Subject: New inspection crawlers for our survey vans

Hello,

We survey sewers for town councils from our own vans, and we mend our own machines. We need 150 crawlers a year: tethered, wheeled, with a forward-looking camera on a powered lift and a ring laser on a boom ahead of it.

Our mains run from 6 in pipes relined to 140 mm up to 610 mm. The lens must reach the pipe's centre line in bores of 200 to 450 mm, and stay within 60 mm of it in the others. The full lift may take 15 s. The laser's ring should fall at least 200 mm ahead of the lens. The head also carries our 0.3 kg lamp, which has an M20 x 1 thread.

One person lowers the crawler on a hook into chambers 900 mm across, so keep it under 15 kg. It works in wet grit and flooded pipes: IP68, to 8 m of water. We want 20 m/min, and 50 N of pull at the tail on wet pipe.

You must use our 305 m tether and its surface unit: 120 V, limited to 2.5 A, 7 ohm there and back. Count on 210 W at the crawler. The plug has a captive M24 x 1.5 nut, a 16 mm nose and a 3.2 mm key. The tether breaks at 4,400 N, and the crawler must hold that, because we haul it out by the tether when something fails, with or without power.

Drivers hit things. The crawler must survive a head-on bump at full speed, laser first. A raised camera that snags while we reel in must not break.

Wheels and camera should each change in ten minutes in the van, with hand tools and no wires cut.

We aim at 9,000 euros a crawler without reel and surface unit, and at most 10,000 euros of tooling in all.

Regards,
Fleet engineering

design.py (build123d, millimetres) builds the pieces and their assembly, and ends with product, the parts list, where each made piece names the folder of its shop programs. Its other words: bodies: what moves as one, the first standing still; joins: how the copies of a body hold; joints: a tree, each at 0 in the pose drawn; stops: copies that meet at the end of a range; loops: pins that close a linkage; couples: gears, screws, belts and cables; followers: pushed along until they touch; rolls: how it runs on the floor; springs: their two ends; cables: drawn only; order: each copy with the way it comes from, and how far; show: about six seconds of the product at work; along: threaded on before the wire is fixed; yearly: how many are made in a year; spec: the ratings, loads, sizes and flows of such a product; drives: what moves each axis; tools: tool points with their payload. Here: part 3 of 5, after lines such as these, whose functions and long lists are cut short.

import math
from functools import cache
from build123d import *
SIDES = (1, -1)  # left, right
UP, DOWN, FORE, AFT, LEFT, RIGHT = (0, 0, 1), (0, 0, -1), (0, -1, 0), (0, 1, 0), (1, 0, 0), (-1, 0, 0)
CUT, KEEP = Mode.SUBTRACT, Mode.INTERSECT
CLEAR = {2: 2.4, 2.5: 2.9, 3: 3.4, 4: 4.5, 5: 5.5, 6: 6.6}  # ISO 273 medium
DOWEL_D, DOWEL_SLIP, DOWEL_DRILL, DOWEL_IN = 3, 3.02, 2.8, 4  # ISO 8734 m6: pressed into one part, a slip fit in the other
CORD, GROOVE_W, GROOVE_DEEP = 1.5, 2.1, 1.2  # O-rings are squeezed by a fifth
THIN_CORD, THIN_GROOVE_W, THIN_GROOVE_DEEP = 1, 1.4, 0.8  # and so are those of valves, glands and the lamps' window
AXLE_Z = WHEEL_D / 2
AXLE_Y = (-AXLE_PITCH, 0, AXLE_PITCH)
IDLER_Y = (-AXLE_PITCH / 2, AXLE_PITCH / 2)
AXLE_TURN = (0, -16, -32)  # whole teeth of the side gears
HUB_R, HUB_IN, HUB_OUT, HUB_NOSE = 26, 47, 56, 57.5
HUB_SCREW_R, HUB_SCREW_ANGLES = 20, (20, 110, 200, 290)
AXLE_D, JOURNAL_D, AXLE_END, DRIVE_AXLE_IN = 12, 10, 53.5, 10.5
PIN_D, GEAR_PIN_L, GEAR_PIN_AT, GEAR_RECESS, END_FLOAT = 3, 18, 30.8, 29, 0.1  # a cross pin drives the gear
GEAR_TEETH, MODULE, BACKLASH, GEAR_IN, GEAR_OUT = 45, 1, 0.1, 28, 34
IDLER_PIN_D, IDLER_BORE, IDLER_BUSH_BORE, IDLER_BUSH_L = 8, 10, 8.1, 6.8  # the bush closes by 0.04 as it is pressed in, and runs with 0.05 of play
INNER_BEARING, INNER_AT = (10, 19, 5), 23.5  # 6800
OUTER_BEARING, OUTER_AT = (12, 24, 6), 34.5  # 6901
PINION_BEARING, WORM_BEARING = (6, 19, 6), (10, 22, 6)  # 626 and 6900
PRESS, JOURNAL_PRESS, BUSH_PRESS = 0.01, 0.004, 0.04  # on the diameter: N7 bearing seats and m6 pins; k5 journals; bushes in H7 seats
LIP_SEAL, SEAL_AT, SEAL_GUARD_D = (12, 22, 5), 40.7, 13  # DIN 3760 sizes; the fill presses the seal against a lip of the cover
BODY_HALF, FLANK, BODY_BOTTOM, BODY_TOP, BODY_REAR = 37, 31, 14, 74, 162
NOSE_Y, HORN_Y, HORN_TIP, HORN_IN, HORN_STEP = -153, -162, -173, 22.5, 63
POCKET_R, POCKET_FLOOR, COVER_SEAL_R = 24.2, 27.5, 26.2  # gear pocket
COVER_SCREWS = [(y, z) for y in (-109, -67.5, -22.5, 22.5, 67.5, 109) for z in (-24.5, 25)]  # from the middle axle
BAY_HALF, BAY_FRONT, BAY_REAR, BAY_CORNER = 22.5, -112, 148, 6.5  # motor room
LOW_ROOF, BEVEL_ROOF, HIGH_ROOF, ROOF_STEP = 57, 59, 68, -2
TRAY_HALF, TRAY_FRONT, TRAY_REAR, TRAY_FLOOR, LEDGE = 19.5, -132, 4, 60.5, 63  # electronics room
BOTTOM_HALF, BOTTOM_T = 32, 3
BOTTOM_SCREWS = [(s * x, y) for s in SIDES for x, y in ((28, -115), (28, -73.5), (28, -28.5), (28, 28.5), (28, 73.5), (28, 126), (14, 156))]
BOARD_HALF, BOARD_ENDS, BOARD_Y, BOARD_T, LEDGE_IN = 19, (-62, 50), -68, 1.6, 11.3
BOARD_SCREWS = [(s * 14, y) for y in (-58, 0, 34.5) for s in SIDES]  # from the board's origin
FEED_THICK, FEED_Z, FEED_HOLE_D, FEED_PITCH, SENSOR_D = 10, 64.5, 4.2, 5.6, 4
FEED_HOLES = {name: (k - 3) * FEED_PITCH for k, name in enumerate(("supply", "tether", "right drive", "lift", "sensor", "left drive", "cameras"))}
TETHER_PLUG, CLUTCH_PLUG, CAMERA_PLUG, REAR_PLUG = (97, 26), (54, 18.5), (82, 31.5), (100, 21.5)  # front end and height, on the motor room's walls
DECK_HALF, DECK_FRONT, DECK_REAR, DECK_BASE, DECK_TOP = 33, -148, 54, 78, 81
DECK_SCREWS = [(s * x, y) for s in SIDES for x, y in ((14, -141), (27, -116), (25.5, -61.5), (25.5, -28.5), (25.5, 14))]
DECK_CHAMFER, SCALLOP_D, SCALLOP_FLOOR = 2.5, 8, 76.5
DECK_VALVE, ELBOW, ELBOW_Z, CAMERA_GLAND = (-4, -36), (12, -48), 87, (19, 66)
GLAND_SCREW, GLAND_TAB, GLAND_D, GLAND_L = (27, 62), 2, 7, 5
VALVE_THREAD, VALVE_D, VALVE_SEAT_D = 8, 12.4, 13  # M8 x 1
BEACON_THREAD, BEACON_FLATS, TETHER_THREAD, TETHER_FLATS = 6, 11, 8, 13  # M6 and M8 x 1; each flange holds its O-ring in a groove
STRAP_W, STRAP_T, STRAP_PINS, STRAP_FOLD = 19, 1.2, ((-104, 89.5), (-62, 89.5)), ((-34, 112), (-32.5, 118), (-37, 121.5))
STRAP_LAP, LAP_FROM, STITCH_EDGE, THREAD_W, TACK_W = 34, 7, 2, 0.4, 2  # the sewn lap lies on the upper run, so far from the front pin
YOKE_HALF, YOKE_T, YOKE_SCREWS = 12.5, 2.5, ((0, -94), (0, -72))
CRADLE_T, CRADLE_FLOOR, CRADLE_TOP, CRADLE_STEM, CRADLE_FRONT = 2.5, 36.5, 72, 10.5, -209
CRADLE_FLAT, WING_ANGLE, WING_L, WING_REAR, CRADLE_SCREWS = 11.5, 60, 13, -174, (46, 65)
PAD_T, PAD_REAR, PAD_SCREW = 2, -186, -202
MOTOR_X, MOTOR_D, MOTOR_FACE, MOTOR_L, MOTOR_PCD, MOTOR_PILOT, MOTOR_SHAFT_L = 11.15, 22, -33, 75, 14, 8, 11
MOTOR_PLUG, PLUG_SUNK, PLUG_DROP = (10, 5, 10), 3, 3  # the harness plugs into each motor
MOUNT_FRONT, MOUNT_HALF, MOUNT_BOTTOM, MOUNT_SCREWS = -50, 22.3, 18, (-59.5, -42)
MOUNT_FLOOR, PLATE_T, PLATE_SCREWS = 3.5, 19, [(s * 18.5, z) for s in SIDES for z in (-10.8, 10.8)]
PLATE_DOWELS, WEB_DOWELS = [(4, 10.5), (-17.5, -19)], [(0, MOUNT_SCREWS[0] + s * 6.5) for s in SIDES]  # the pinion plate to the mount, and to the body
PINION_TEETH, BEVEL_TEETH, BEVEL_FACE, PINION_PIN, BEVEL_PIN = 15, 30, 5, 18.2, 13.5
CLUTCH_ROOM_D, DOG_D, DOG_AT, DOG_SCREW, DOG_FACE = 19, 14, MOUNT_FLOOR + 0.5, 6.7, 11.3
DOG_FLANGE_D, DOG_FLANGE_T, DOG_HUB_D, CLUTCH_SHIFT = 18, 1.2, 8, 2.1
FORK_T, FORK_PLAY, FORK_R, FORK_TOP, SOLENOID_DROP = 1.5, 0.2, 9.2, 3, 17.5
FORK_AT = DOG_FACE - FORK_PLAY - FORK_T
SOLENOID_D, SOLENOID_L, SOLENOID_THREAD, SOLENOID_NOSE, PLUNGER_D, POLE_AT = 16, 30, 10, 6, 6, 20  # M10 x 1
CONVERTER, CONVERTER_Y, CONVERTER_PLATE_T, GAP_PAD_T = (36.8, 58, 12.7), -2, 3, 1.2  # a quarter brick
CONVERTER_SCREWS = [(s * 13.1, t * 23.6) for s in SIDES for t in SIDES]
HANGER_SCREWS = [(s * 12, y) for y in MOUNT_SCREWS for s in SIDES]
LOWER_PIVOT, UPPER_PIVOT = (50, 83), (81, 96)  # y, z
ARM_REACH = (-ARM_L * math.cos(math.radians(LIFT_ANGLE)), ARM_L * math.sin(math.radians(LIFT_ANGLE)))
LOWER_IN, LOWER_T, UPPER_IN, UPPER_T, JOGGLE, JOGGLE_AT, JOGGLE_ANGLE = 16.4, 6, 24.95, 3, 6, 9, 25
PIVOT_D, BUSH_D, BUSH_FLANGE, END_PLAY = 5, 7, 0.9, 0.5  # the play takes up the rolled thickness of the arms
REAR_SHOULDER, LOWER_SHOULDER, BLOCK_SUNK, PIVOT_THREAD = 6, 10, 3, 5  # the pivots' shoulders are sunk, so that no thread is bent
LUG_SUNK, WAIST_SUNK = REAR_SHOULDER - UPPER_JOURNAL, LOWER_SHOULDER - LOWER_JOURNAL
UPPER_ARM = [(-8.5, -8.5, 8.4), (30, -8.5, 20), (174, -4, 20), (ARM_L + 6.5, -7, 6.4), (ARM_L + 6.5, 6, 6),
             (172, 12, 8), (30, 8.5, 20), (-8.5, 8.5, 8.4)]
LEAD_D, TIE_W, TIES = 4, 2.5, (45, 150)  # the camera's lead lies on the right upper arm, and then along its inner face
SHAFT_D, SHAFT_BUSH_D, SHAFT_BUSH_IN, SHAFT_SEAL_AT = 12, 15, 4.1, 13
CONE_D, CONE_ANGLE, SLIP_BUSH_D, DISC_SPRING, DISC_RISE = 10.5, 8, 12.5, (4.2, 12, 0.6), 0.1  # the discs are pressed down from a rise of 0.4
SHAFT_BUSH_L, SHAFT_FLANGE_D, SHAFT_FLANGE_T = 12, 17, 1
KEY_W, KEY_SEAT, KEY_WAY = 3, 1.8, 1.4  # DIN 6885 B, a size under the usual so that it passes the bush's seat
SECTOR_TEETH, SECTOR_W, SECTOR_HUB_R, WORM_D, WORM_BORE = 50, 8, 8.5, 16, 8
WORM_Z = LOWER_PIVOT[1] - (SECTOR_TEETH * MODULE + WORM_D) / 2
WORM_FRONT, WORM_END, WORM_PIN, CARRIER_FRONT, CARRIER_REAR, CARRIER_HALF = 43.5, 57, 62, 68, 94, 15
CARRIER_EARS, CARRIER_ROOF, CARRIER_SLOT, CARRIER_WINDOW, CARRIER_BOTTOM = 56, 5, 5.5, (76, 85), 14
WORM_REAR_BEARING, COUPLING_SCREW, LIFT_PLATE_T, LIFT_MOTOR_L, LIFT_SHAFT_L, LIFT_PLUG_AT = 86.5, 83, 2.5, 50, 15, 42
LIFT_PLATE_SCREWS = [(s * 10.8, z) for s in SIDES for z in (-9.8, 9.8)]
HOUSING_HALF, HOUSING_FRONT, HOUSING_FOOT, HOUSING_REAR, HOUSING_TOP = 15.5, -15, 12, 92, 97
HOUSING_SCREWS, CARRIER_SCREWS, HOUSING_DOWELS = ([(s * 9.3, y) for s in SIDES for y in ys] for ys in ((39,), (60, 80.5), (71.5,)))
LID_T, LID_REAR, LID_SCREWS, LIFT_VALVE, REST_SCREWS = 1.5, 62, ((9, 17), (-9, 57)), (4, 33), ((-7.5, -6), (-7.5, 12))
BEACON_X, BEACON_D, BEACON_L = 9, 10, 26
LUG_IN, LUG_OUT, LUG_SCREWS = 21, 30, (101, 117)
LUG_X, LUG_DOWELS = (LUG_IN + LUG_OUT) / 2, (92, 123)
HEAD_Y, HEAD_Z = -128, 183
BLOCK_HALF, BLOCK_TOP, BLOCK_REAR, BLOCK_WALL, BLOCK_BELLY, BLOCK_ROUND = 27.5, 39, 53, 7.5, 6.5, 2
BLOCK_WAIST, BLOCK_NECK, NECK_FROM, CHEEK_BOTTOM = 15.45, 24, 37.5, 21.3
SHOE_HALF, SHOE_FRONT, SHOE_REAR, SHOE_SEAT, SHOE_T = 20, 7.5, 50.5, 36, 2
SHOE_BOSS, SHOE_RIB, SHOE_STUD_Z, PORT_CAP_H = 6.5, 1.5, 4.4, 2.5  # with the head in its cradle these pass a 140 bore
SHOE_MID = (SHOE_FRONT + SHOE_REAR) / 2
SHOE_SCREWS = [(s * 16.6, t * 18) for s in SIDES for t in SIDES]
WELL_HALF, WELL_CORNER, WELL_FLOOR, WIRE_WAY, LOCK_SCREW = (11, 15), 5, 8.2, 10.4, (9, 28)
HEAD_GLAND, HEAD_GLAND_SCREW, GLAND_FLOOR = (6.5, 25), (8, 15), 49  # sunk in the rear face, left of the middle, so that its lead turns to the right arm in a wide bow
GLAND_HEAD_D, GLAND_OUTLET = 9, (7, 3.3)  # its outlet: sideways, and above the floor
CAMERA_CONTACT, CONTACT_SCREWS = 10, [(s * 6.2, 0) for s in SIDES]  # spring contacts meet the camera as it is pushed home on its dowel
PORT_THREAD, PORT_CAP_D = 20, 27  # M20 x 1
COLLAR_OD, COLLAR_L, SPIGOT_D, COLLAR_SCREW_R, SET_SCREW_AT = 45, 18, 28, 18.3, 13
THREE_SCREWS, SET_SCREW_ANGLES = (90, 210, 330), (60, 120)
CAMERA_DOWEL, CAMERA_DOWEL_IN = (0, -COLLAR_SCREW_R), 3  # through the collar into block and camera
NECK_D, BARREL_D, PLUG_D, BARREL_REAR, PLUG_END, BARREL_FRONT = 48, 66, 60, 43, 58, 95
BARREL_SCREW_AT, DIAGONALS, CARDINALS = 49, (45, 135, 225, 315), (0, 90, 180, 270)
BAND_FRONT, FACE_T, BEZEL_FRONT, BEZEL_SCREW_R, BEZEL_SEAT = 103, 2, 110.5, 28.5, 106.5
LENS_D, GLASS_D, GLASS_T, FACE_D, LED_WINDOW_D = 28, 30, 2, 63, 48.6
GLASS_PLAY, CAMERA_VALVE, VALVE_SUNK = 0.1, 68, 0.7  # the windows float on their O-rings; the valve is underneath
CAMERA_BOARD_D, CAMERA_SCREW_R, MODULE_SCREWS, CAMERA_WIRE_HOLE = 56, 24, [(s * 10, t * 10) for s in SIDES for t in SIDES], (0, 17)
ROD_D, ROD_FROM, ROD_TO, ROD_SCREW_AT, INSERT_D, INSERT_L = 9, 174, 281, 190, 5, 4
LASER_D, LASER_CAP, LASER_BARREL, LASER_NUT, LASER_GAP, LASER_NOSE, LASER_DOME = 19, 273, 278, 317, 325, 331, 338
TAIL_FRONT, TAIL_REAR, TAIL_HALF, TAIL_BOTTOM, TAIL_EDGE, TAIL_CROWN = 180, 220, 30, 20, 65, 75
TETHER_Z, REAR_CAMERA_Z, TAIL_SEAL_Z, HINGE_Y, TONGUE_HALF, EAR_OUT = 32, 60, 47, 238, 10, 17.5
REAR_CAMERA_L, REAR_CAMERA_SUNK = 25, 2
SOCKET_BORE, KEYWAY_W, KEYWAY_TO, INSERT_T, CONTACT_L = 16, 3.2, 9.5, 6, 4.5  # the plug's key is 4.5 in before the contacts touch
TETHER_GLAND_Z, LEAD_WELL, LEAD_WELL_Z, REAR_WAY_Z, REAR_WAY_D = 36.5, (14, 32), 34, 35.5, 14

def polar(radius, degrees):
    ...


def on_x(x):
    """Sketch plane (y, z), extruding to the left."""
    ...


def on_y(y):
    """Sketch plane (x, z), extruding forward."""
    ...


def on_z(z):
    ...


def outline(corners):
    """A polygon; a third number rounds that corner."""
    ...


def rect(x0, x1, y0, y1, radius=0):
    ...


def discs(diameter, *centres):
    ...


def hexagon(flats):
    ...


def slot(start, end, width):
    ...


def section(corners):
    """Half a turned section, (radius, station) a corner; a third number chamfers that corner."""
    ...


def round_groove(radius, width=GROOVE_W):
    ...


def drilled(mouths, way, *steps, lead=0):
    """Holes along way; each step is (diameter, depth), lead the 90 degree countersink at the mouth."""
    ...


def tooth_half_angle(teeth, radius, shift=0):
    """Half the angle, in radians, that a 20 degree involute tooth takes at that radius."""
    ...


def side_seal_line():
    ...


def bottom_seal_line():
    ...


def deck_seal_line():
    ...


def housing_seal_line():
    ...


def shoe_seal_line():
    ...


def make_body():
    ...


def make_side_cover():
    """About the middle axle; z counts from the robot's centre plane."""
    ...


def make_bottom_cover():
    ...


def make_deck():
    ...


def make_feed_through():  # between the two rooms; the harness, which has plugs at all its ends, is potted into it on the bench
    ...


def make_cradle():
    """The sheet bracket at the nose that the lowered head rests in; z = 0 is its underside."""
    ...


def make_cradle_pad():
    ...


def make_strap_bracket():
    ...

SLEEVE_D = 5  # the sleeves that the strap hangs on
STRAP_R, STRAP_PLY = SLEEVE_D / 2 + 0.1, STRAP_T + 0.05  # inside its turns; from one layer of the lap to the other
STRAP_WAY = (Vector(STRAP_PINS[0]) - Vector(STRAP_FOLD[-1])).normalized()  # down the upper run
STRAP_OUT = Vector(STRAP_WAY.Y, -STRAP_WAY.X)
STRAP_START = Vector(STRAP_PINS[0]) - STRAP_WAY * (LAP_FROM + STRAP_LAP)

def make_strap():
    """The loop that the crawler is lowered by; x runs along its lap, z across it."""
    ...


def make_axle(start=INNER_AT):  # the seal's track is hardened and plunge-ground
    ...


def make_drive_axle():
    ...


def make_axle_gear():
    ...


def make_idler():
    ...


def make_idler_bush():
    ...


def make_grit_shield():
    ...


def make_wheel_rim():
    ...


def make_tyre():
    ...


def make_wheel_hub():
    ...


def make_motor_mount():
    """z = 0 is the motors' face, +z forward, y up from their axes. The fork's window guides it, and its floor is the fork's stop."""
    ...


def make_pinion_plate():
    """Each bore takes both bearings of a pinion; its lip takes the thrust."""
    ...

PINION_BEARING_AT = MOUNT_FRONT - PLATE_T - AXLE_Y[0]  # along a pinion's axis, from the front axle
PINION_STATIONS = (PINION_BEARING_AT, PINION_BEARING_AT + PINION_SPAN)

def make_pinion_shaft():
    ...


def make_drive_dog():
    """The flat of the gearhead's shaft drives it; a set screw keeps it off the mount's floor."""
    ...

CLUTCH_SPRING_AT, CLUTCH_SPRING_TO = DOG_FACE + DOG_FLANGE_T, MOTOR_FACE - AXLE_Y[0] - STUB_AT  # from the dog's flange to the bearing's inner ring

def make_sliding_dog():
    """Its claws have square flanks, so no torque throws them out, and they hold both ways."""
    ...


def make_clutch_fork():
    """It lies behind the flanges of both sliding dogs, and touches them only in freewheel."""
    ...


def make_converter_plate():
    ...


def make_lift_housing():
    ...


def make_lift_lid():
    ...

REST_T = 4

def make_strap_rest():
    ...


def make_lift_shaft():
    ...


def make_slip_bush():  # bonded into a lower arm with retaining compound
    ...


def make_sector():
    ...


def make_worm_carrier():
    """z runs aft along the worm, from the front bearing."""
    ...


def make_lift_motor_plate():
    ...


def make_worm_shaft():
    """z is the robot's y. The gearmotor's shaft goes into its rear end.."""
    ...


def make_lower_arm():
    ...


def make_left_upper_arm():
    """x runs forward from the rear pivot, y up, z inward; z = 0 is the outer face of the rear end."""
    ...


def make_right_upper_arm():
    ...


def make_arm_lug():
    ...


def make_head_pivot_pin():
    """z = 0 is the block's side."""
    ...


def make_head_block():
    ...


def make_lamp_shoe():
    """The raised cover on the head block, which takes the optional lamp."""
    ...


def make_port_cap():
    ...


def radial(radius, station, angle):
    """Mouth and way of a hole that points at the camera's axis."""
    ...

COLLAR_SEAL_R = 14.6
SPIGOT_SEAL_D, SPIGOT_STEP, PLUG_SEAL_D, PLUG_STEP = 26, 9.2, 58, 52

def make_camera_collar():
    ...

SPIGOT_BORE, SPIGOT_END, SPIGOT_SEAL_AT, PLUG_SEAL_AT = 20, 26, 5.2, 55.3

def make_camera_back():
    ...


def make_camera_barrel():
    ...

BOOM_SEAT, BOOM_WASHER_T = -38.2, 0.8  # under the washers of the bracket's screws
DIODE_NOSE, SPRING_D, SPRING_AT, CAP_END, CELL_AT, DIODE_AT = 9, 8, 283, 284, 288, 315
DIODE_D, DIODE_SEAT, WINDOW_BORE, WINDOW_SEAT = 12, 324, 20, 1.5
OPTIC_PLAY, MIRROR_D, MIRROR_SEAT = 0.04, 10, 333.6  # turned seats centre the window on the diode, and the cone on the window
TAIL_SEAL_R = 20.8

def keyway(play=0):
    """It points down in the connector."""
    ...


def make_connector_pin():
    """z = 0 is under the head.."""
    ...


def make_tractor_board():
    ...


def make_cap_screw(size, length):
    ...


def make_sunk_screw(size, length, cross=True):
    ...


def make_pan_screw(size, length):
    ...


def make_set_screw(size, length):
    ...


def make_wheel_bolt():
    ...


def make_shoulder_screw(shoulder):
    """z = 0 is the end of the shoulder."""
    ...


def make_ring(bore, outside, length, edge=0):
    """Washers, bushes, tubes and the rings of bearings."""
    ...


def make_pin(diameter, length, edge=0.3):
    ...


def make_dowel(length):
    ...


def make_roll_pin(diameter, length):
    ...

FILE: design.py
def make_insert():
    with BuildPart() as insert:
        revolve(section([(2, -INSERT_L), (INSERT_D / 2, -INSERT_L), (INSERT_D / 2, 0), (2, 0)]), Axis.Z)
    return insert.part


def make_laser_cell():
    """CR2 at its largest; the plus button points forward."""
    with BuildPart() as cell:
        revolve(section([(0, CELL_AT), (7.8, CELL_AT, 0.5), (7.8, DIODE_AT - 0.8, 0.5), (3, DIODE_AT - 0.8), (3, DIODE_AT), (0, DIODE_AT)]), Axis.Z)
    return cell.part


def make_cell_spring():
    with BuildPart() as spring:
        revolve(section([(3.2, 0), (SPRING_D / 2 + 0.02, 0), (SPRING_D / 2 + 0.02, 0.6), (2, CELL_AT - SPRING_AT), (1.2, CELL_AT - SPRING_AT)]), Axis.Z)
    return spring.part


def make_disc_spring():
    bore, outside, thick = DISC_SPRING
    with BuildPart() as spring:
        revolve(section([(bore / 2, DISC_RISE), (outside / 2, 0), (outside / 2, thick), (bore / 2, thick + DISC_RISE)]), Axis.Z)
    return spring.part


def make_stitching():
    """A crossed box through both layers of the strap's lap, and a bar tack over its outer end."""
    start, end, half = STITCH_EDGE, STRAP_LAP - STITCH_EDGE, STRAP_W / 2 - STITCH_EDGE
    with BuildPart() as stitching:
        with BuildSketch():
            add(rect(start, end, -half, half))
            add(rect(start + THREAD_W, end - TACK_W, THREAD_W - half, half - THREAD_W), mode=CUT)
            for s in SIDES:
                add(slot((start + THREAD_W, s * (half - THREAD_W)), (end - TACK_W, s * (THREAD_W - half)), THREAD_W))
        extrude(amount=THREAD_W)
    return stitching.part


def make_laser_diode():
    """The cell's spring presses its shoulder on the nut."""
    nose, r, end = (DIODE_NOSE - OPTIC_PLAY) / 2, DIODE_D / 2, LASER_GAP + WINDOW_SEAT
    with BuildPart() as diode:
        revolve(section([(0, DIODE_AT), (r, DIODE_AT, 0.3), (r, DIODE_SEAT), (nose, DIODE_SEAT), (nose, end, 0.3), (0, end)]), Axis.Z)
    return diode.part


def make_bearing(sizes, race, gap):
    bore, outside, width = sizes
    return make_ring(bore, race, width), make_ring(race + gap, outside, width, 0.2)


def make_lip_seal():
    bore, outside, width = LIP_SEAL
    with BuildPart() as seal:
        revolve(section([(bore / 2 - 0.1, 0.5), (7.5, 0.5), (7.5, 3.5), (9.8, 3.5), (9.8, 0), (outside / 2 + 0.1, 0, 0.3), (outside / 2 + 0.1, width), (bore / 2 - 0.1, width),
                         (bore / 2 - 0.1, 4.2), (6.5, 3), (bore / 2 - 0.1, 1.5)]), Axis.Z)
    return seal.part


def make_pivot_bush(length):
    bore, r = PIVOT_D / 2 + 0.01, (BUSH_D + BUSH_PRESS) / 2
    with BuildPart() as bush:
        revolve(section([(bore, -BUSH_FLANGE), (5.5, -BUSH_FLANGE), (5.5, 0), (r, 0), (r, length, 0.3), (bore, length)]), Axis.Z)
    return bush.part


def make_shaft_bush():
    """Its long lead-in takes the shaft's O-ring."""
    bore, r, flange = SHAFT_D / 2 + 0.01, (SHAFT_BUSH_D + BUSH_PRESS) / 2, SHAFT_BUSH_L - SHAFT_FLANGE_T
    with BuildPart() as bush:
        revolve(section([(bore + 0.4, 0), (r, 0, 0.3), (r, flange), (SHAFT_FLANGE_D / 2, flange), (SHAFT_FLANGE_D / 2, SHAFT_BUSH_L), (bore, SHAFT_BUSH_L, 0.3), (bore, 1.1)]), Axis.Z)
    return bush.part


def make_key():
    """It stands on z = 0 and lies along y."""
    with BuildPart() as key:
        extrude(rect(-(KEY_W + PRESS) / 2, (KEY_W + PRESS) / 2, -SECTOR_W / 2, SECTOR_W / 2), amount=KEY_W)
    return key.part


def make_o_ring(radius, cord=CORD):
    with BuildPart() as ring:
        Torus(radius, cord / 2)
    return ring.part


def make_laid_o_ring(inside):
    """An O-ring as it lies in its groove."""
    path = inside.face().outer_wire()
    with BuildPart() as ring:
        sweep(Face(Wire.make_circle(CORD / 2, Plane(path @ 0, (0, 0, 1), path % 0))), path)
    return ring.part


def bevel_teeth(teeth, mate):
    """One straight bevel tooth, to be repeated round z, its apex at the origin; and the root cone's heel and toe."""
    cone = math.atan2(teeth, mate)
    heel = MODULE * math.hypot(teeth, mate) / 2
    virtual, toe = teeth / math.cos(cone), 1 - BEVEL_FACE / heel
    pitch_r = virtual * MODULE / 2
    centre, outward = Vector(0, 0, heel / math.cos(cone)), Vector(math.cos(cone), 0, -math.sin(cone))
    flank = [(r, tooth_half_angle(virtual, r)) for r in (pitch_r + MODULE * h for h in (-1.7, -0.5, 0, 0.5, 1))]
    rim = [centre + outward * (r * math.cos(a)) + Vector(0, r * math.sin(a), 0) for r, a in flank + [(r, -a) for r, a in flank[::-1]]]
    tooth = Solid.make_loft([Wire.make_polygon([p * f for p in rim]) for f in (0.995, toe + 0.005)], ruled=True)
    root = centre + outward * (pitch_r - 1.25 * MODULE)
    return tooth, (root.X, root.Z), (root.X * toe, root.Z * toe)


def make_bevel_pinion():
    tooth, heel, toe = bevel_teeth(PINION_TEETH, BEVEL_TEETH)
    with BuildPart() as pinion:
        revolve(section([(3, toe[1]), toe, heel, (5.5, heel[1] + 0.5), (5.5, PINION_BEARING_AT - 0.5), (4, PINION_BEARING_AT - 0.5), (4, PINION_BEARING_AT),
                         (3, PINION_BEARING_AT)]), Axis.Z)
        with PolarLocations(0, PINION_TEETH):
            add(tooth)
        drilled([(0, 6, PINION_PIN)], FORE, (2, 12))
    return pinion.part


def make_bevel_wheel():
    tooth, heel, toe = bevel_teeth(BEVEL_TEETH, PINION_TEETH)
    start, back, bore = DRIVE_AXLE_IN - MOTOR_X, INNER_AT - MOTOR_X, JOURNAL_D / 2
    with BuildPart() as wheel:
        revolve(section([(bore, start), (7.5, start, 0.3), (7.5, toe[1]), toe, heel, (13.3, back - 1.5), (5.8, back - 1.5), (5.8, back), (bore, back, 0.3)]), Axis.Z)
        with PolarLocations(0, BEVEL_TEETH):
            add(tooth)
        drilled([(0, 8, BEVEL_PIN - MOTOR_X)], FORE, (3, 16))
    return wheel.part


def make_worm():
    """z is the robot's y; a groove faces -y under the sector's middle tooth."""
    lead, r, bore = math.pi * MODULE, WORM_D / 2, WORM_BORE / 2
    start = LOWER_PIVOT[0] + lead / 4 - 4 * lead
    width = [lead / 4 + 0.01 + h * math.tan(math.radians(20)) for h in (-1.25, 1.3)]
    flank = [(r - 1.25, start - width[0]), (r + 1.3, start - width[1]), (r + 1.3, start + width[1]), (r - 1.25, start + width[0])]
    turn = Solid.sweep(section(flank), Wire([Edge.make_helix(lead, lead, r, center=(0, 0, start))]), is_frenet=True)
    with BuildPart() as worm:
        revolve(section([(bore, WORM_FRONT), (r + MODULE, WORM_FRONT), (r + MODULE, WORM_END), (6, WORM_END), (6, CARRIER_FRONT), (bore, CARRIER_FRONT)]), Axis.Z)
        for k in range(7):
            add(Pos(0, 0, k * lead) * turn, mode=CUT)
        drilled([(0, 6.3, WORM_PIN)], FORE, (2, 12.6))
    return worm.part


DRIVE_SOCKET = Plane((0, -PLUG_DROP, PLUG_SUNK - MOTOR_L), (0, 1, 0), DOWN).location  # in the rear end
LIFT_SOCKET = Plane((0, MOTOR_D / 2 - PLUG_SUNK - 1, -LIFT_PLUG_AT), LEFT, AFT).location  # in the underside


def make_motor_plug():
    wide, thick, long = MOTOR_PLUG
    with BuildPart() as plug:
        extrude(outline([(-wide / 2, -thick / 2, 2), (wide / 2, -thick / 2, 2), (wide / 2, thick / 2), (-wide / 2, thick / 2)]), amount=long)
    return plug.part


def make_gearmotor(length, gearhead, socket):
    """Its face is z = 0 and its case lies below."""
    r, pilot = MOTOR_D / 2, MOTOR_PILOT / 2 - 0.01
    with BuildPart() as motor:
        revolve(section([(0, -length), (r, -length, 0.5), (r, -gearhead - 0.5), (r - 0.5, -gearhead), (r, -gearhead + 0.5), (r, 0, 0.3), (pilot, 0), (pilot, 2, 0.3),
                         (2.05, 2), (2.05, -5), (0, -5)]), Axis.Z)
        drilled([(*polar(MOTOR_PCD / 2, a), 0) for a in THREE_SCREWS], DOWN, (2, 4))
        add(socket * make_motor_plug(), mode=CUT)
    return motor.part


def make_motor_shaft(length):
    with BuildPart() as shaft:
        revolve(section([(0, -4.9), (2, -4.9), (2, length, 0.3), (0, length)]), Axis.Z)
        extrude(on_z(3) * rect(-3, 3, 1.5, 3), amount=length, mode=CUT)
    return shaft.part


def make_solenoid():
    """Its face is z = 0; its threaded nose and its plunger point down."""
    r, nose, bore = SOLENOID_D / 2, SOLENOID_THREAD / 2, PLUNGER_D / 2 + 0.03
    with BuildPart() as solenoid:
        revolve(section([(bore, -SOLENOID_NOSE), (nose, -SOLENOID_NOSE, 0.5), (nose, 0), (r, 0), (r, SOLENOID_L, 0.5), (0, SOLENOID_L), (0, POLE_AT), (bore, POLE_AT)]), Axis.Z)
    return solenoid.part


def make_plunger():
    length = MOTOR_FACE - MOUNT_FRONT + PLATE_T + POLE_AT - CLUTCH_SHIFT - FORK_AT - FORK_T
    with BuildPart() as plunger:
        add(make_pin(PLUNGER_D, length))
        drilled([(0, 0, 0)], UP, (3, 7))
    return plunger.part


CONVERTER_SOCKET = Plane((0, CONVERTER[1] / 2 - PLUG_SUNK, CONVERTER[2] / 2), LEFT, AFT).location  # in the rear end


def make_converter():
    wide, long, high = CONVERTER
    with BuildPart() as converter:
        extrude(rect(-wide / 2, wide / 2, -long / 2, long / 2, 2), amount=high)
        drilled([(x, y, 0) for x, y in CONVERTER_SCREWS], UP, (3, 7))
        add(CONVERTER_SOCKET * make_motor_plug(), mode=CUT)
    return converter.part


def make_gap_pad():
    """The bottom cover squeezes it by a sixth."""
    wide, long, _ = CONVERTER
    with BuildPart() as pad:
        extrude(rect(-wide / 2, wide / 2, -long / 2, long / 2, 2), amount=GAP_PAD_T)
    return pad.part


def flange_groove(thread):
    """Under a bulkhead part's flange, round its thread."""
    extrude(round_groove((thread + THIN_GROOVE_W) / 2, THIN_GROOVE_W), amount=THIN_GROOVE_DEEP, dir=UP, mode=CUT)


def make_flange_ring(thread):
    return make_o_ring((thread + THIN_CORD) / 2, THIN_CORD)


def make_fill_valve():
    with BuildPart() as valve:
        revolve(section([(0, -4.5), (VALVE_THREAD / 2, -4.5, 0.5), (VALVE_THREAD / 2, 0), (VALVE_D / 2, 0), (VALVE_D / 2, 2.4, 0.4), (0, 2.4)]), Axis.Z)
        flange_groove(VALVE_THREAD)
        extrude(on_z(1.6) * Rot(0, 0, 60) * rect(-7, 7, -0.6, 0.6), amount=2, mode=CUT)
    return valve.part


def make_tether_gland():
    r = TETHER_THREAD / 2
    with BuildPart() as gland:
        extrude(hexagon(TETHER_FLATS), amount=3, dir=UP)
        revolve(section([(0, -6), (r, -6, 0.5), (r, 6), (2.6, 9), (0, 9)]), Axis.Z)
        flange_groove(TETHER_THREAD)
        drilled([(0, 0, 9)], DOWN, (LEAD_D + 0.1, 15))
    return gland.part


GLAND_SEAL_AT, GLAND_SEAL_R = -2.4, (GLAND_D - THIN_GROOVE_DEEP) / 2


def gland_spigot(place, screw):
    """A push-in gland seals in its reamed hole, and a screw through its tab holds it."""
    r, root, tab = GLAND_D / 2 - 0.03, GLAND_D / 2 - THIN_GROOVE_DEEP, (screw[0] - place[0], screw[1] - place[1])
    low, high = (GLAND_SEAL_AT + s * THIN_GROOVE_W / 2 for s in (-1, 1))
    extrude(slot((0, 0), tab, GLAND_D - 0.2), amount=GLAND_TAB, dir=UP)
    revolve(section([(0, -GLAND_L), (r, -GLAND_L, 0.3), (r, low), (root, low), (root, high), (r, high), (r, 0), (0, 0)]), Axis.Z)
    drilled([(*tab, GLAND_TAB)], DOWN, (CLEAR[3], GLAND_TAB))


def make_body_gland():
    with BuildPart() as gland:
        gland_spigot(CAMERA_GLAND, GLAND_SCREW)
        revolve(section([(0, 0), (3.3, 0), (3.3, 6), (2.6, 9), (0, 9)]), Axis.Z)
        drilled([(0, 0, 9)], DOWN, (LEAD_D + 0.1, 9 + GLAND_L))
    return gland.part


def make_head_gland():
    """Its outlet points along +x."""
    out, high = GLAND_OUTLET
    with BuildPart() as gland:
        gland_spigot(*[(-x, z) for x, z in (HEAD_GLAND, HEAD_GLAND_SCREW)])
        revolve(section([(0, 0), (GLAND_HEAD_D / 2, 0), (GLAND_HEAD_D / 2, 2 * high, 1), (0, 2 * high)]), Axis.Z)
        extrude(on_x(0) * discs(LEAD_D + 2, (0, high)), amount=out)
        drilled([(out, 0, high)], RIGHT, (LEAD_D + 0.1, 4))
        drilled([(0, 0, -GLAND_L)], UP, (LEAD_D + 0.1, 4))
    return gland.part


BEACON_SOCKET_T, BEACON_POST = 2.5, (4, 6)


def make_beacon_socket():
    r, post, top = BEACON_THREAD / 2, BEACON_POST[0] / 2, BEACON_SOCKET_T + BEACON_POST[1]
    with BuildPart() as socket:
        extrude(hexagon(BEACON_FLATS), amount=BEACON_SOCKET_T, dir=UP)
        revolve(section([(0, -4), (r, -4, 0.3), (r, 1), (post, 1), (post, top, 0.5), (0, top)]), Axis.Z)
        flange_groove(BEACON_THREAD)
    return socket.part


def make_elbow():
    """The beacon's plug; it pulls off its socket upward."""
    axis = ELBOW_Z - DECK_BASE
    with BuildPart() as elbow:
        revolve(section([(0, BEACON_SOCKET_T), (3.6, BEACON_SOCKET_T), (3.6, axis + 3.5, 0.8), (0, axis + 3.5)]), Axis.Z)
        extrude(on_y(0) * discs(6.8, (0, axis)), amount=-6)
        drilled([(0, 0, BEACON_SOCKET_T)], UP, (BEACON_POST[0] - 0.2, BEACON_POST[1]))
    return elbow.part


LINE_PLUG, SMALL_LINE_PLUG = (8, 12, 24), (6, 7, 18)  # from the wall, high, long


def make_line_plug(sizes):
    """A mated pair in its clip; x = 0 is the wall, z runs along the lead."""
    thick, high, long = sizes
    with BuildPart() as plug:
        extrude(outline([(0, -high / 2), (thick, -high / 2, 2), (thick, high / 2, 2), (0, high / 2)]), amount=long)
    return plug.part


def make_plug():
    with BuildPart() as plug:
        extrude(rect(-8, 8, -5, 5, 1), amount=10)
    return plug.part


def lead_at_tie(along):
    """The middle of the camera's lead: inward of the arm's middle plane, and above its pivots' line."""
    over = arm_edges(along)[1]
    return (0, over + LEAD_D / 2) if along == TIES[0] else ((UPPER_T + LEAD_D) / 2, over - LEAD_D / 2)


def make_cable_tie(along):
    """Round the right upper arm and the camera's lead; z runs along the arm, y up."""
    x, y = lead_at_tie(along)
    held = [(-UPPER_T / 2, UPPER_T / 2, *arm_edges(along)), (x - LEAD_D / 2, x + LEAD_D / 2, y - LEAD_D / 2, y + LEAD_D / 2)]
    with BuildPart() as tie:
        for x0, x1, y0, y1 in held:
            extrude(rect(x0 - 1, x1 + 1, y0 - 1, y1 + 1, 0.9), amount=TIE_W / 2, both=True)
        for sides in held:
            extrude(rect(*sides), amount=TIE_W / 2, both=True, mode=CUT)
    return tie.part


def arm_edges(along):
    """The lowest and highest point of an upper arm under a tie."""
    def edge(a, b, x):
        return a[1] + (b[1] - a[1]) * (x - a[0]) / (b[0] - a[0])
    return edge(*UPPER_ARM[1:3], along - TIE_W / 2), edge(*UPPER_ARM[5:7], along + TIE_W / 2)


def make_camera_socket():
    """Its flange lies at z = 0, inside the camera; its four flat contacts face aft."""
    r, face = SPIGOT_BORE / 2 - 0.05, CAMERA_CONTACT - SPIGOT_END
    with BuildPart() as socket:
        revolve(section([(0, face), (r, face, 0.5), (r, 0), (r + 2, 0), (r + 2, 1.5), (0, 1.5)]), Axis.Z)
    return socket.part


def make_camera_contact():
    """It stands on the head block, inside the collar."""
    r, face = SPIGOT_BORE / 2 - 0.3, CAMERA_CONTACT - 1
    with BuildPart() as contact:
        revolve(section([(0, 0), (12.3, 0), (12.3, 2, 0.3), (r, 2), (r, face, 0.8), (0, face)]), Axis.Z)
        extrude(on_z(face) * discs(1.3, *[polar(3, a) for a in DIAGONALS]), amount=CAMERA_CONTACT - face)
        drilled([(*c, face) for c in CONTACT_SCREWS], DOWN, (4.2, face / 2), (CLEAR[2], face))
    return contact.part


def make_camera_module():
    front = BARREL_FRONT - 8 - PLUG_END - BOARD_T
    with BuildPart() as module:
        extrude(on_z(1.5) * rect(-13, 13, -13, 13, 2), amount=front - 1.5)
        extrude(discs(4.5, *MODULE_SCREWS), amount=1.5)
        lens = BAND_FRONT - GLASS_T - 0.6 - PLUG_END - BOARD_T
        revolve(section([(0, front), (10.5, front), (10.5, lens, 0.4), (9, lens), (7.5, lens - 1), (6.5, lens - 1), (4.5, lens - 2.5), (0, lens - 1.8)]), Axis.Z)
        drilled([(*c, 0) for c in MODULE_SCREWS], UP, (2, 5))
    return module.part


def make_rear_camera():
    with BuildPart() as camera:
        revolve(section([(0, -REAR_CAMERA_L), (8.95, -REAR_CAMERA_L, 0.5), (8.95, 0, 0.3), (3.5, 0), (3, -1), (0, -1)]), Axis.Z)
        drilled([(*polar(6.2, a), 0) for a in range(0, 360, 60)], DOWN, (3, 0.6))
    return camera.part


CONNECTOR_SEAL_R, CONTACT_R = 6.3, 4  # the coupling nut draws the face of the tether's plug down on this ring


def make_connector_insert():
    """Its rib sits in the shell's keyway."""
    with BuildPart() as insert:
        extrude(discs(SOCKET_BORE - 0.1), amount=INSERT_T)
        extrude(keyway(0.1), amount=INSERT_T)
        extrude(on_z(INSERT_T) * round_groove(CONNECTOR_SEAL_R), amount=GROOVE_DEEP, dir=DOWN, mode=CUT)
        extrude(on_z(INSERT_T) * discs(1.6, *[polar(CONTACT_R, a) for a in range(0, 360, 60)]), amount=CONTACT_L)
    return insert.part


def make_cone_mirror():
    with BuildPart() as cone:
        revolve(section([(0, -MIRROR_D / 2 - 1.5), (MIRROR_D / 2, -1.5), (MIRROR_D / 2, 0), (0, 0)]), Axis.Z)
    return cone.part


# ---------------------------------------------------------------- places

def facing(point, way, across=None):
    """A place whose z points along way."""
    return Plane(origin=point, x_dir=across, z_dir=way).location


def flank(side, y=0, station=0):
    """On the axle line of one side; z points outward and y up."""
    return facing((side * station, y, AXLE_Z), (side, 0, 0), (0, side, 0))


def across(side, x, y, z):
    return facing((side * x, y, z), (side, 0, 0), (0, side, 0))


def on_arm(pivot, x):
    """x runs along an arm from its rear pivot, y up, z to the right."""
    return facing((x, *pivot), RIGHT, (0, *ARM_REACH))


def ahead(pivot):
    return pivot[0] + ARM_REACH[0], pivot[1] + ARM_REACH[1]


def inward(radius, station, angle):
    (mouth,), way = radial(radius, station, angle)
    return CAMERA * facing(mouth, -Vector(way))


def on_wall(side, y, z):
    """On a wall of the motor room; x points into it and z aft."""
    return facing((side * BAY_HALF, y, z), AFT, (-side, 0, 0))


def z_at(station):
    return Pos(0, 0, station)


FLIP = Rot(0, 180, 0)
AXLES = [flank(s, y) * Rot(0, 0, s * turn) for s in SIDES for y, turn in zip(AXLE_Y, AXLE_TURN)]
SEATS = [flank(s, y) for s in SIDES for y in AXLE_Y]
IDLERS = [flank(s, y) for s in SIDES for y in IDLER_Y]
PINIONS = [facing((s * MOTOR_X, AXLE_Y[0], AXLE_Z), AFT, (-s, 0, 0)) for s in SIDES]
MOUNT = facing((0, MOTOR_FACE, AXLE_Z), FORE, LEFT)
MOTORS = [MOUNT * Pos(s * MOTOR_X, 0) for s in SIDES]
WORM = facing((0, 0, WORM_Z), AFT, LEFT)
LIFT_MOTOR = WORM * z_at(CARRIER_REAR + LIFT_PLATE_T) * FLIP
SHAFT = across(1, 0, *LOWER_PIVOT)
HEAD = Pos(0, HEAD_Y, HEAD_Z)
SHOE = HEAD * Pos(0, SHOE_MID, SHOE_SEAT)
CAMERA = facing((0, HEAD_Y, HEAD_Z), FORE, LEFT)
CONNECTOR = facing((0, HINGE_Y, TETHER_Z), AFT, LEFT)
STRAP = across(1, 0, *tuple(STRAP_START + STRAP_OUT * (STRAP_R + STRAP_T))[:2]) * Rot(0, 0, Vector(1, 0).get_signed_angle(STRAP_WAY, Vector(UP)))
FORK = MOUNT * z_at(FORK_AT)
BRICK = Pos(0, CONVERTER_Y, MOUNT_BOTTOM)
VALVES = [Pos(*DECK_VALVE, DECK_BASE), Pos(*LIFT_VALVE, HOUSING_TOP), CAMERA * facing((0, VALVE_SUNK - BARREL_D / 2, CAMERA_VALVE), FORE)]
GLANDS = [Pos(*CAMERA_GLAND, BODY_TOP), HEAD * facing((HEAD_GLAND[0], GLAND_FLOOR, HEAD_GLAND[1]), AFT, RIGHT)]
TETHER_GLAND = facing((0, TAIL_FRONT, TETHER_GLAND_Z), FORE, UP)
LEAD_ARM = on_arm(UPPER_PIVOT, -UPPER_IN - UPPER_T / 2)
LID_TOP, UPPER_OUT, IN_GROOVE, IN_THIN_GROOVE = HOUSING_TOP + LID_T, UPPER_IN + UPPER_T + JOGGLE, GROOVE_DEEP / 2, THIN_GROOVE_DEEP / 2

if __name__ == "__main__":
    axle, drive_axle, axle_gear, idler, gear_pin = make_axle(), make_drive_axle(), make_axle_gear(), make_idler(), make_pin(PIN_D + PRESS, GEAR_PIN_L, 0.4)
    side_cover, side_seal, lip_seal, grit_shield = make_side_cover(), make_laid_o_ring(side_seal_line()), make_lip_seal(), make_grit_shield()
    rim, tyre, hub, wheel_bolt, wheel_washer = make_wheel_rim(), make_tyre(), make_wheel_hub(), make_wheel_bolt(), make_ring(6.4, 12, 1.6)
    inner_bearing, outer_bearing = make_bearing(INNER_BEARING, 12.9, 0.5), make_bearing(OUTER_BEARING, 15.8, 0.5)
    pinion_bearing, worm_bearing = make_bearing(PINION_BEARING, 10.2, 0.5), make_bearing(WORM_BEARING, 13.5, 0.5)
    idler_pin, idler_bush = make_pin(IDLER_PIN_D + PRESS, 12), make_idler_bush()
    bevel_wheel, bevel_pinion, pinion_shaft = make_bevel_wheel(), make_bevel_pinion(), make_pinion_shaft()
    bevel_pin, pinion_pin, short_dowel = make_roll_pin(PIN_D, 14), make_roll_pin(2, 10), make_dowel(2 * DOWEL_IN)
    drive_motor, motor_shaft, motor_plug = make_gearmotor(MOTOR_L, 34, DRIVE_SOCKET), make_motor_shaft(MOTOR_SHAFT_L), make_motor_plug()

    drive_dog, sliding_dog, clutch_spring = make_drive_dog(), make_sliding_dog(), make_ring(8.5, 9.5, CLUTCH_SPRING_TO - CLUTCH_SPRING_AT)
    small_line_plug, slip_bush, disc_spring = make_line_plug(SMALL_LINE_PLUG), make_slip_bush(), make_disc_spring()
    lower_arm, arm_lug, head_pin, connector_pin = make_lower_arm(), make_arm_lug(), make_head_pivot_pin(), make_connector_pin()
    shaft_bush, shaft_seal, boom_washer = make_shaft_bush(), make_o_ring(SHAFT_D / 2 - IN_GROOVE), make_ring(4.3, 9, BOOM_WASHER_T)
    short_bush, long_bush = make_pivot_bush(UPPER_T), make_pivot_bush(LOWER_T)
    rear_pivot, lower_pivot = make_shoulder_screw(REAR_SHOULDER), make_shoulder_screw(LOWER_SHOULDER)
    fill_valve, valve_seal, gland_seal, tail_seal = make_fill_valve(), make_flange_ring(VALVE_THREAD), make_o_ring(GLAND_SEAL_R, THIN_CORD), make_o_ring(TAIL_SEAL_R)
    camera_board = CAMERA * z_at(PLUG_END + BOARD_T)

    assembly = Compound(children=[
        Location() * make_body(),  # Body-1
        *[flank(s) * side_cover for s in SIDES],  # Side cover
        *[flank(s, 0, FLANK + IN_GROOVE) * side_seal for s in SIDES],  # Side O-ring
        *[flank(s) * Pos(y, z, BODY_HALF - 3) * make_cap_screw(3, 8) for s in SIDES for y, z in COVER_SCREWS],  # Cover screw
        z_at(BODY_BOTTOM - BOTTOM_T) * make_bottom_cover(),  # Bottom cover-1
        z_at(BODY_BOTTOM + IN_GROOVE) * make_laid_o_ring(bottom_seal_line()),  # Bottom O-ring-1
        *[Pos(x, y, BODY_BOTTOM - BOTTOM_T) * FLIP * make_sunk_screw(3, 8, cross=False) for x, y in BOTTOM_SCREWS],  # Bottom screw
        Location() * make_deck(),  # Deck-1
        z_at(BODY_TOP - IN_GROOVE) * make_laid_o_ring(deck_seal_line()),  # Deck O-ring-1
        *[Pos(x, y, SCALLOP_FLOOR) * make_cap_screw(3, 8) for x, y in DECK_SCREWS],  # Deck screw
        *[place * fill_valve for place in VALVES],  # Fill valve
        *[place * z_at(IN_THIN_GROOVE) * valve_seal for place in VALVES],  # Valve O-ring
        Pos(*ELBOW, DECK_BASE) * make_beacon_socket(),  # Beacon socket-1
        Pos(*ELBOW, DECK_BASE + IN_THIN_GROOVE) * make_flange_ring(BEACON_THREAD),  # Beacon O-ring-1
        Pos(*ELBOW, DECK_BASE) * make_elbow(),  # Beacon elbow-1
        Pos(0, ROOF_STEP, LOW_ROOF) * make_feed_through(),  # Feed-through-1
        facing((FEED_HOLES["sensor"], ROOF_STEP + FEED_THICK, FEED_Z), FORE) * make_pin(SENSOR_D, 8),  # Pressure sensor-1
        on_wall(-1, *TETHER_PLUG) * make_line_plug(LINE_PLUG),  # Tether line plug-1
        *[on_wall(1, *place) * small_line_plug for place in (CAMERA_PLUG, REAR_PLUG)],  # Camera line plug
        on_wall(-1, *CLUTCH_PLUG) * small_line_plug,  # Clutch line plug-1
        Pos(0, BOARD_Y, LEDGE) * make_tractor_board(),  # Tractor board-1
        *[Pos(x, BOARD_Y + y, LEDGE + BOARD_T) * make_cap_screw(2.5, 5) for x, y in BOARD_SCREWS],  # Board screw
        z_at(CRADLE_FLOOR) * make_cradle(),  # Cradle-1
        *[facing((0, NOSE_Y - CRADLE_T, z), FORE) * make_sunk_screw(4, 10) for z in CRADLE_SCREWS],  # Cradle screw
        Pos(0, PAD_SCREW, CRADLE_FLOOR + CRADLE_T) * make_cradle_pad(),  # Cradle pad-1
        Pos(0, PAD_SCREW, CRADLE_FLOOR + CRADLE_T + PAD_T) * make_sunk_screw(2, 4),  # Pad screw-1
        Location() * make_strap_bracket(),  # Strap bracket-1
        *[Pos(x, y, DECK_TOP + YOKE_T) * make_sunk_screw(3, 6, cross=False) for x, y in YOKE_SCREWS],  # Bracket screw
        *[across(1, YOKE_HALF, y, z) * make_cap_screw(3, 25) for y, z in STRAP_PINS],  # Strap pin
        *[across(1, YOKE_T - YOKE_HALF, y, z) * make_ring(3.2, SLEEVE_D, 2 * (YOKE_HALF - YOKE_T)) for y, z in STRAP_PINS],  # Strap sleeve
        STRAP * make_strap(),  # Strap-1
        STRAP * facing((0, -STRAP_PLY, 0), FORE, LEFT) * make_stitching(),  # Strap stitching-1

        *[AXLES[k] * drive_axle for k in (0, 3)],  # Drive axle
        *[AXLES[k] * axle for k in (1, 2, 4, 5)],  # Axle
        *[place * axle_gear for place in AXLES],  # Axle gear
        *[place * facing((GEAR_PIN_L / 2, 0, GEAR_PIN_AT), RIGHT) * gear_pin for place in AXLES],  # Gear pin
        *[place * z_at(INNER_AT) * inner_bearing[0] for place in AXLES],  # Inner bearing shaft ring
        *[place * z_at(INNER_AT) * inner_bearing[1] for place in SEATS],  # Inner bearing seat ring
        *[place * z_at(OUTER_AT) * outer_bearing[0] for place in AXLES],  # Outer bearing shaft ring
        *[place * z_at(OUTER_AT) * outer_bearing[1] for place in SEATS],  # Outer bearing seat ring
        *[place * z_at(SEAL_AT) * lip_seal for place in SEATS],  # Axle seal
        *[place * grit_shield for place in SEATS],  # Grit shield
        *[place * idler for place in IDLERS],  # Idler
        *[place * z_at(POCKET_FLOOR + 0.1) * idler_bush for place in IDLERS],  # Idler bush
        *[place * z_at(POCKET_FLOOR - 4) * idler_pin for place in IDLERS],  # Idler pin
        *[place * hub for place in AXLES],  # Wheel hub
        *[place * rim for place in AXLES],  # Wheel rim
        *[place * tyre for place in AXLES],  # Tyre
        *[place * Pos(*polar(HUB_SCREW_R, a), HUB_OUT) * make_pan_screw(3, 8) for place in AXLES for a in HUB_SCREW_ANGLES],  # Hub screw
        *[place * z_at(HUB_NOSE) * wheel_washer for place in AXLES],  # Wheel washer
        *[place * z_at(HUB_NOSE + 1.6) * wheel_bolt for place in AXLES],  # Wheel bolt

        *[AXLES[k] * z_at(MOTOR_X) * bevel_wheel for k in (0, 3)],  # Bevel wheel
        *[AXLES[k] * facing((0, 7, BEVEL_PIN), FORE) * bevel_pin for k in (0, 3)],  # Bevel pin
        *[place * bevel_pinion for place in PINIONS],  # Bevel pinion
        *[place * facing((0, 5, PINION_PIN), FORE) * pinion_pin for place in PINIONS],  # Pinion pin
        *[place * pinion_shaft for place in PINIONS],  # Pinion shaft
        *[place * z_at(at) * pinion_bearing[0] for place in PINIONS for at in PINION_STATIONS],  # Pinion bearing shaft ring
        *[place * z_at(at) * pinion_bearing[1] for place in PINIONS for at in PINION_STATIONS],  # Pinion bearing seat ring
        MOUNT * make_motor_mount(),  # Motor mount-1
        MOUNT * z_at(MOTOR_FACE - MOUNT_FRONT) * make_pinion_plate(),  # Pinion plate-1
        *[MOUNT * Pos(x, y, MOTOR_FACE - MOUNT_FRONT + PLATE_T) * make_cap_screw(3, 25) for x, y in PLATE_SCREWS],  # Plate screw
        *[MOUNT * Pos(x, y, MOTOR_FACE - MOUNT_FRONT - DOWEL_IN) * short_dowel for x, y in PLATE_DOWELS],  # Plate dowel
        *[Pos(x, y, LOW_ROOF - DOWEL_IN - 0.5) * make_dowel(10) for x, y in WEB_DOWELS],  # Web dowel
        *[Pos(0, y, TRAY_FLOOR) * make_sunk_screw(4, 10, cross=False) for y in MOUNT_SCREWS],  # Mount screw
        *[place * drive_motor for place in MOTORS],  # Drive motor
        *[place * motor_shaft for place in MOTORS],  # Drive motor shaft
        *[place * Pos(*polar(MOTOR_PCD / 2, a), MOUNT_FLOOR) * make_sunk_screw(2, 6) for place in MOTORS for a in THREE_SCREWS],  # Motor screw
        *[place * motor_plug for place in (*[motor * DRIVE_SOCKET for motor in MOTORS], LIFT_MOTOR * LIFT_SOCKET)],  # Motor plug
        *[place * drive_dog for place in MOTORS],  # Drive dog
        *[place * sliding_dog for place in MOTORS],  # Sliding dog
        *[place * z_at(CLUTCH_SPRING_AT) * clutch_spring for place in MOTORS],  # Clutch spring
        *[place * facing((0, 6.5, DOG_SCREW), AFT) * make_set_screw(3, 5) for place in MOTORS],  # Clutch screw
        FORK * make_clutch_fork(),  # Clutch fork-1
        FORK * Pos(0, -SOLENOID_DROP) * FLIP * make_cap_screw(3, 6),  # Fork screw-1
        FORK * Pos(0, -SOLENOID_DROP, FORK_T) * make_plunger(),  # Clutch plunger-1
        MOUNT * Pos(0, -SOLENOID_DROP, MOTOR_FACE - MOUNT_FRONT + PLATE_T) * make_solenoid(),  # Clutch solenoid-1
        z_at(MOUNT_BOTTOM - CONVERTER_PLATE_T) * make_converter_plate(),  # Converter plate-1
        *[Pos(x, y, MOUNT_BOTTOM - CONVERTER_PLATE_T) * FLIP * make_sunk_screw(3, 8, cross=False) for x, y in HANGER_SCREWS],  # Hanger screw
        BRICK * make_converter(),  # Converter-1
        *[BRICK * Pos(x, y, -CONVERTER_PLATE_T) * FLIP * make_sunk_screw(3, 8, cross=False) for x, y in CONVERTER_SCREWS],  # Converter screw
        BRICK * CONVERTER_SOCKET * motor_plug,  # Converter plug-1
        BRICK * z_at(-CONVERTER_PLATE_T - GAP_PAD_T) * make_gap_pad(),  # Gap pad-1

        Location() * make_lift_housing(),  # Lift housing-1
        z_at(BODY_TOP - IN_GROOVE) * make_laid_o_ring(housing_seal_line()),  # Housing O-ring-1
        *[Pos(x, y, HIGH_ROOF + 3) * FLIP * make_cap_screw(3, 8) for x, y in HOUSING_SCREWS],  # Housing screw
        *[Pos(x, y, HIGH_ROOF - DOWEL_IN) * make_dowel(BODY_TOP - HIGH_ROOF + 2 * DOWEL_IN) for x, y in HOUSING_DOWELS],  # Housing dowel
        z_at(HOUSING_TOP) * make_lift_lid(),  # Lift lid-1
        *[Pos(x, y, LID_TOP) * make_sunk_screw(2, 6) for x, y in LID_SCREWS],  # Lid screw
        z_at(LID_TOP) * make_strap_rest(),  # Strap rest-1
        *[Pos(x, y, LID_TOP + REST_T) * make_sunk_screw(2, 10) for x, y in REST_SCREWS],  # Rest screw
        facing((BEACON_X, HOUSING_FRONT, ELBOW_Z), AFT) * make_pin(BEACON_D, BEACON_L),  # Beacon-1
        SHAFT * make_lift_shaft(),  # Lift shaft-1
        SHAFT * Rot(0, 0, -90) * make_sector(),  # Sector-1
        SHAFT * facing((0, KEY_SEAT - SHAFT_D / 2, 0), FORE, LEFT) * make_key(),  # Sector key-1
        *[across(s, SHAFT_BUSH_IN, *LOWER_PIVOT) * shaft_bush for s in SIDES],  # Shaft bush
        *[across(s, SHAFT_SEAL_AT, *LOWER_PIVOT) * shaft_seal for s in SIDES],  # Shaft O-ring
        *[across(s, 0, *LOWER_PIVOT) * slip_bush for s in SIDES],  # Slip bush
        *[across(s, LOWER_IN + LOWER_T + k * DISC_SPRING[2], *LOWER_PIVOT) * disc_spring for s in SIDES for k in (0, 1)],  # Disc spring
        *[across(s, LOWER_IN + LOWER_T + 2 * DISC_SPRING[2] + DISC_RISE, *LOWER_PIVOT) * make_cap_screw(4, 8) for s in SIDES],  # Shaft screw
        WORM * z_at(CARRIER_FRONT) * make_worm_carrier(),  # Worm carrier-1
        *[Pos(x, y, HIGH_ROOF - CARRIER_ROOF) * FLIP * make_cap_screw(3, 16) for x, y in CARRIER_SCREWS],  # Carrier screw
        WORM * make_worm(),  # Worm-1
        WORM * make_worm_shaft(),  # Worm shaft-1
        WORM * facing((0, 6, WORM_PIN), FORE) * make_roll_pin(2, 12),  # Worm pin-1
        *[WORM * z_at(y) * worm_bearing[0] for y in (CARRIER_FRONT, WORM_REAR_BEARING)],  # Worm bearing shaft ring
        *[WORM * z_at(y) * worm_bearing[1] for y in (CARRIER_FRONT, WORM_REAR_BEARING)],  # Worm bearing seat ring
        WORM * facing((0, 4.5, COUPLING_SCREW), AFT) * make_set_screw(3, 3),  # Coupling screw-1
        WORM * z_at(CARRIER_REAR) * make_lift_motor_plate(),  # Lift motor plate-1
        *[WORM * Pos(x, y, CARRIER_REAR + LIFT_PLATE_T) * make_cap_screw(2, 6) for x, y in LIFT_PLATE_SCREWS],  # Lift plate screw
        LIFT_MOTOR * make_gearmotor(LIFT_MOTOR_L, 24, LIFT_SOCKET),  # Lift motor-1
        LIFT_MOTOR * make_motor_shaft(LIFT_SHAFT_L),  # Lift motor shaft-1
        *[LIFT_MOTOR * Pos(*polar(MOTOR_PCD / 2, a), LIFT_PLATE_T) * make_sunk_screw(2, 5) for a in THREE_SCREWS],  # Lift motor screw
        *[on_arm(LOWER_PIVOT, x) * lower_arm for x in (LOWER_IN + LOWER_T, -LOWER_IN)],  # Lower arm
        LEAD_ARM * facing((TIES[0], 0, 0), LEFT, DOWN) * make_cable_tie(TIES[0]),  # Rear tie-1
        LEAD_ARM * facing((TIES[1], 0, 0), LEFT, DOWN) * make_cable_tie(TIES[1]),  # Front tie-1
        on_arm(UPPER_PIVOT, UPPER_OUT) * make_left_upper_arm(),  # Left upper arm-1
        on_arm(UPPER_PIVOT, -UPPER_OUT) * make_right_upper_arm(),  # Right upper arm-1
        *[Pos(s * LUG_X, 0) * arm_lug for s in SIDES],  # Arm lug
        *[Pos(s * LUG_X, y, BODY_TOP + 15) * make_cap_screw(3, 20) for s in SIDES for y in LUG_SCREWS],  # Lug screw
        *[Pos(s * LUG_X, y, BODY_TOP - DOWEL_IN) * short_dowel for s in SIDES for y in LUG_DOWELS],  # Lug dowel
        *[across(s, UPPER_OUT - UPPER_T, *UPPER_PIVOT) * short_bush for s in SIDES],  # Rear bush
        *[across(s, UPPER_IN, *ahead(UPPER_PIVOT)) * short_bush for s in SIDES],  # Front bush
        *[across(s, LOWER_IN, *ahead(LOWER_PIVOT)) * long_bush for s in SIDES],  # Lower bush
        *[across(s, LUG_OUT - LUG_SUNK, *UPPER_PIVOT) * rear_pivot for s in SIDES],  # Rear pivot
        *[across(s, BLOCK_WAIST - WAIST_SUNK, *ahead(LOWER_PIVOT)) * lower_pivot for s in SIDES],  # Lower pivot
        *[across(s, BLOCK_NECK, *ahead(UPPER_PIVOT)) * head_pin for s in SIDES],  # Head pivot pin
        GLANDS[0] * make_body_gland(),  # Body gland-1
        *[place * z_at(GLAND_SEAL_AT) * gland_seal for place in GLANDS],  # Gland O-ring
        Pos(*GLAND_SCREW, BODY_TOP + GLAND_TAB) * make_cap_screw(3, 6),  # Gland screw-1

        HEAD * make_head_block(),  # Head block-1
        GLANDS[1] * make_head_gland(),  # Head gland-1
        HEAD * facing((HEAD_GLAND_SCREW[0], GLAND_FLOOR + GLAND_TAB, HEAD_GLAND_SCREW[1]), AFT) * make_cap_screw(3, 6),  # Gland screw-2
        HEAD * Pos(0, SHOE_MID + 4, CHEEK_BOTTOM) * make_plug(),  # Camera plug-1
        HEAD * across(1, BLOCK_HALF, *LOCK_SCREW) * make_ring(5.3, 10, 1),  # Lamp washer-1
        HEAD * across(1, BLOCK_HALF + 1, *LOCK_SCREW) * make_cap_screw(5, 8),  # Lamp screw-1
        SHOE * make_lamp_shoe(),  # Lamp shoe-1
        SHOE * z_at(-IN_GROOVE) * make_laid_o_ring(shoe_seal_line()),  # Shoe O-ring-1
        *[SHOE * Pos(x, y, SHOE_T) * make_sunk_screw(2, 5) for x, y in SHOE_SCREWS],  # Shoe screw
        SHOE * facing((0, (SHOE_FRONT - SHOE_REAR) / 2 + 1.5, SHOE_STUD_Z), FORE) * make_pan_screw(2, 4),  # Shoe stud-1
        SHOE * Pos(0, -1, SHOE_BOSS) * make_port_cap(),  # Port cap-1
        SHOE * Pos(0, -1, SHOE_BOSS - IN_GROOVE) * make_o_ring(PORT_THREAD / 2 + 0.6),  # Port O-ring-1
        CAMERA * make_camera_contact(),  # Camera contact-1
        *[CAMERA * Pos(x, y, (CAMERA_CONTACT - 1) / 2) * make_cap_screw(2, 8) for x, y in CONTACT_SCREWS],  # Contact screw
        CAMERA * make_camera_collar(),  # Camera collar-1
        CAMERA * z_at(IN_GROOVE) * make_o_ring(COLLAR_SEAL_R),  # Collar O-ring-1
        *[CAMERA * Pos(*polar(COLLAR_SCREW_R, a), 5.5) * make_cap_screw(3, 10) for a in THREE_SCREWS],  # Collar screw
        CAMERA * Pos(*CAMERA_DOWEL, -CAMERA_DOWEL_IN) * make_dowel(COLLAR_L + 2 * CAMERA_DOWEL_IN),  # Camera dowel-1
        *[inward(21, SET_SCREW_AT, a) * make_set_screw(4, 8) for a in SET_SCREW_ANGLES],  # Camera set screw
        CAMERA * make_camera_back(),  # Camera back-1
        CAMERA * z_at(SPIGOT_END) * make_camera_socket(),  # Camera socket-1
        CAMERA * z_at(SPIGOT_SEAL_AT) * make_o_ring(SPIGOT_SEAL_D / 2 - IN_GROOVE),  # Spigot O-ring-1
        CAMERA * z_at(PLUG_SEAL_AT) * make_o_ring(PLUG_SEAL_D / 2 - IN_GROOVE),  # Plug O-ring-1
        CAMERA * make_camera_barrel(),  # Camera barrel-1
        *[inward(BARREL_D / 2, BARREL_SCREW_AT, a) * make_sunk_screw(3, 8) for a in DIAGONALS],  # Barrel screw
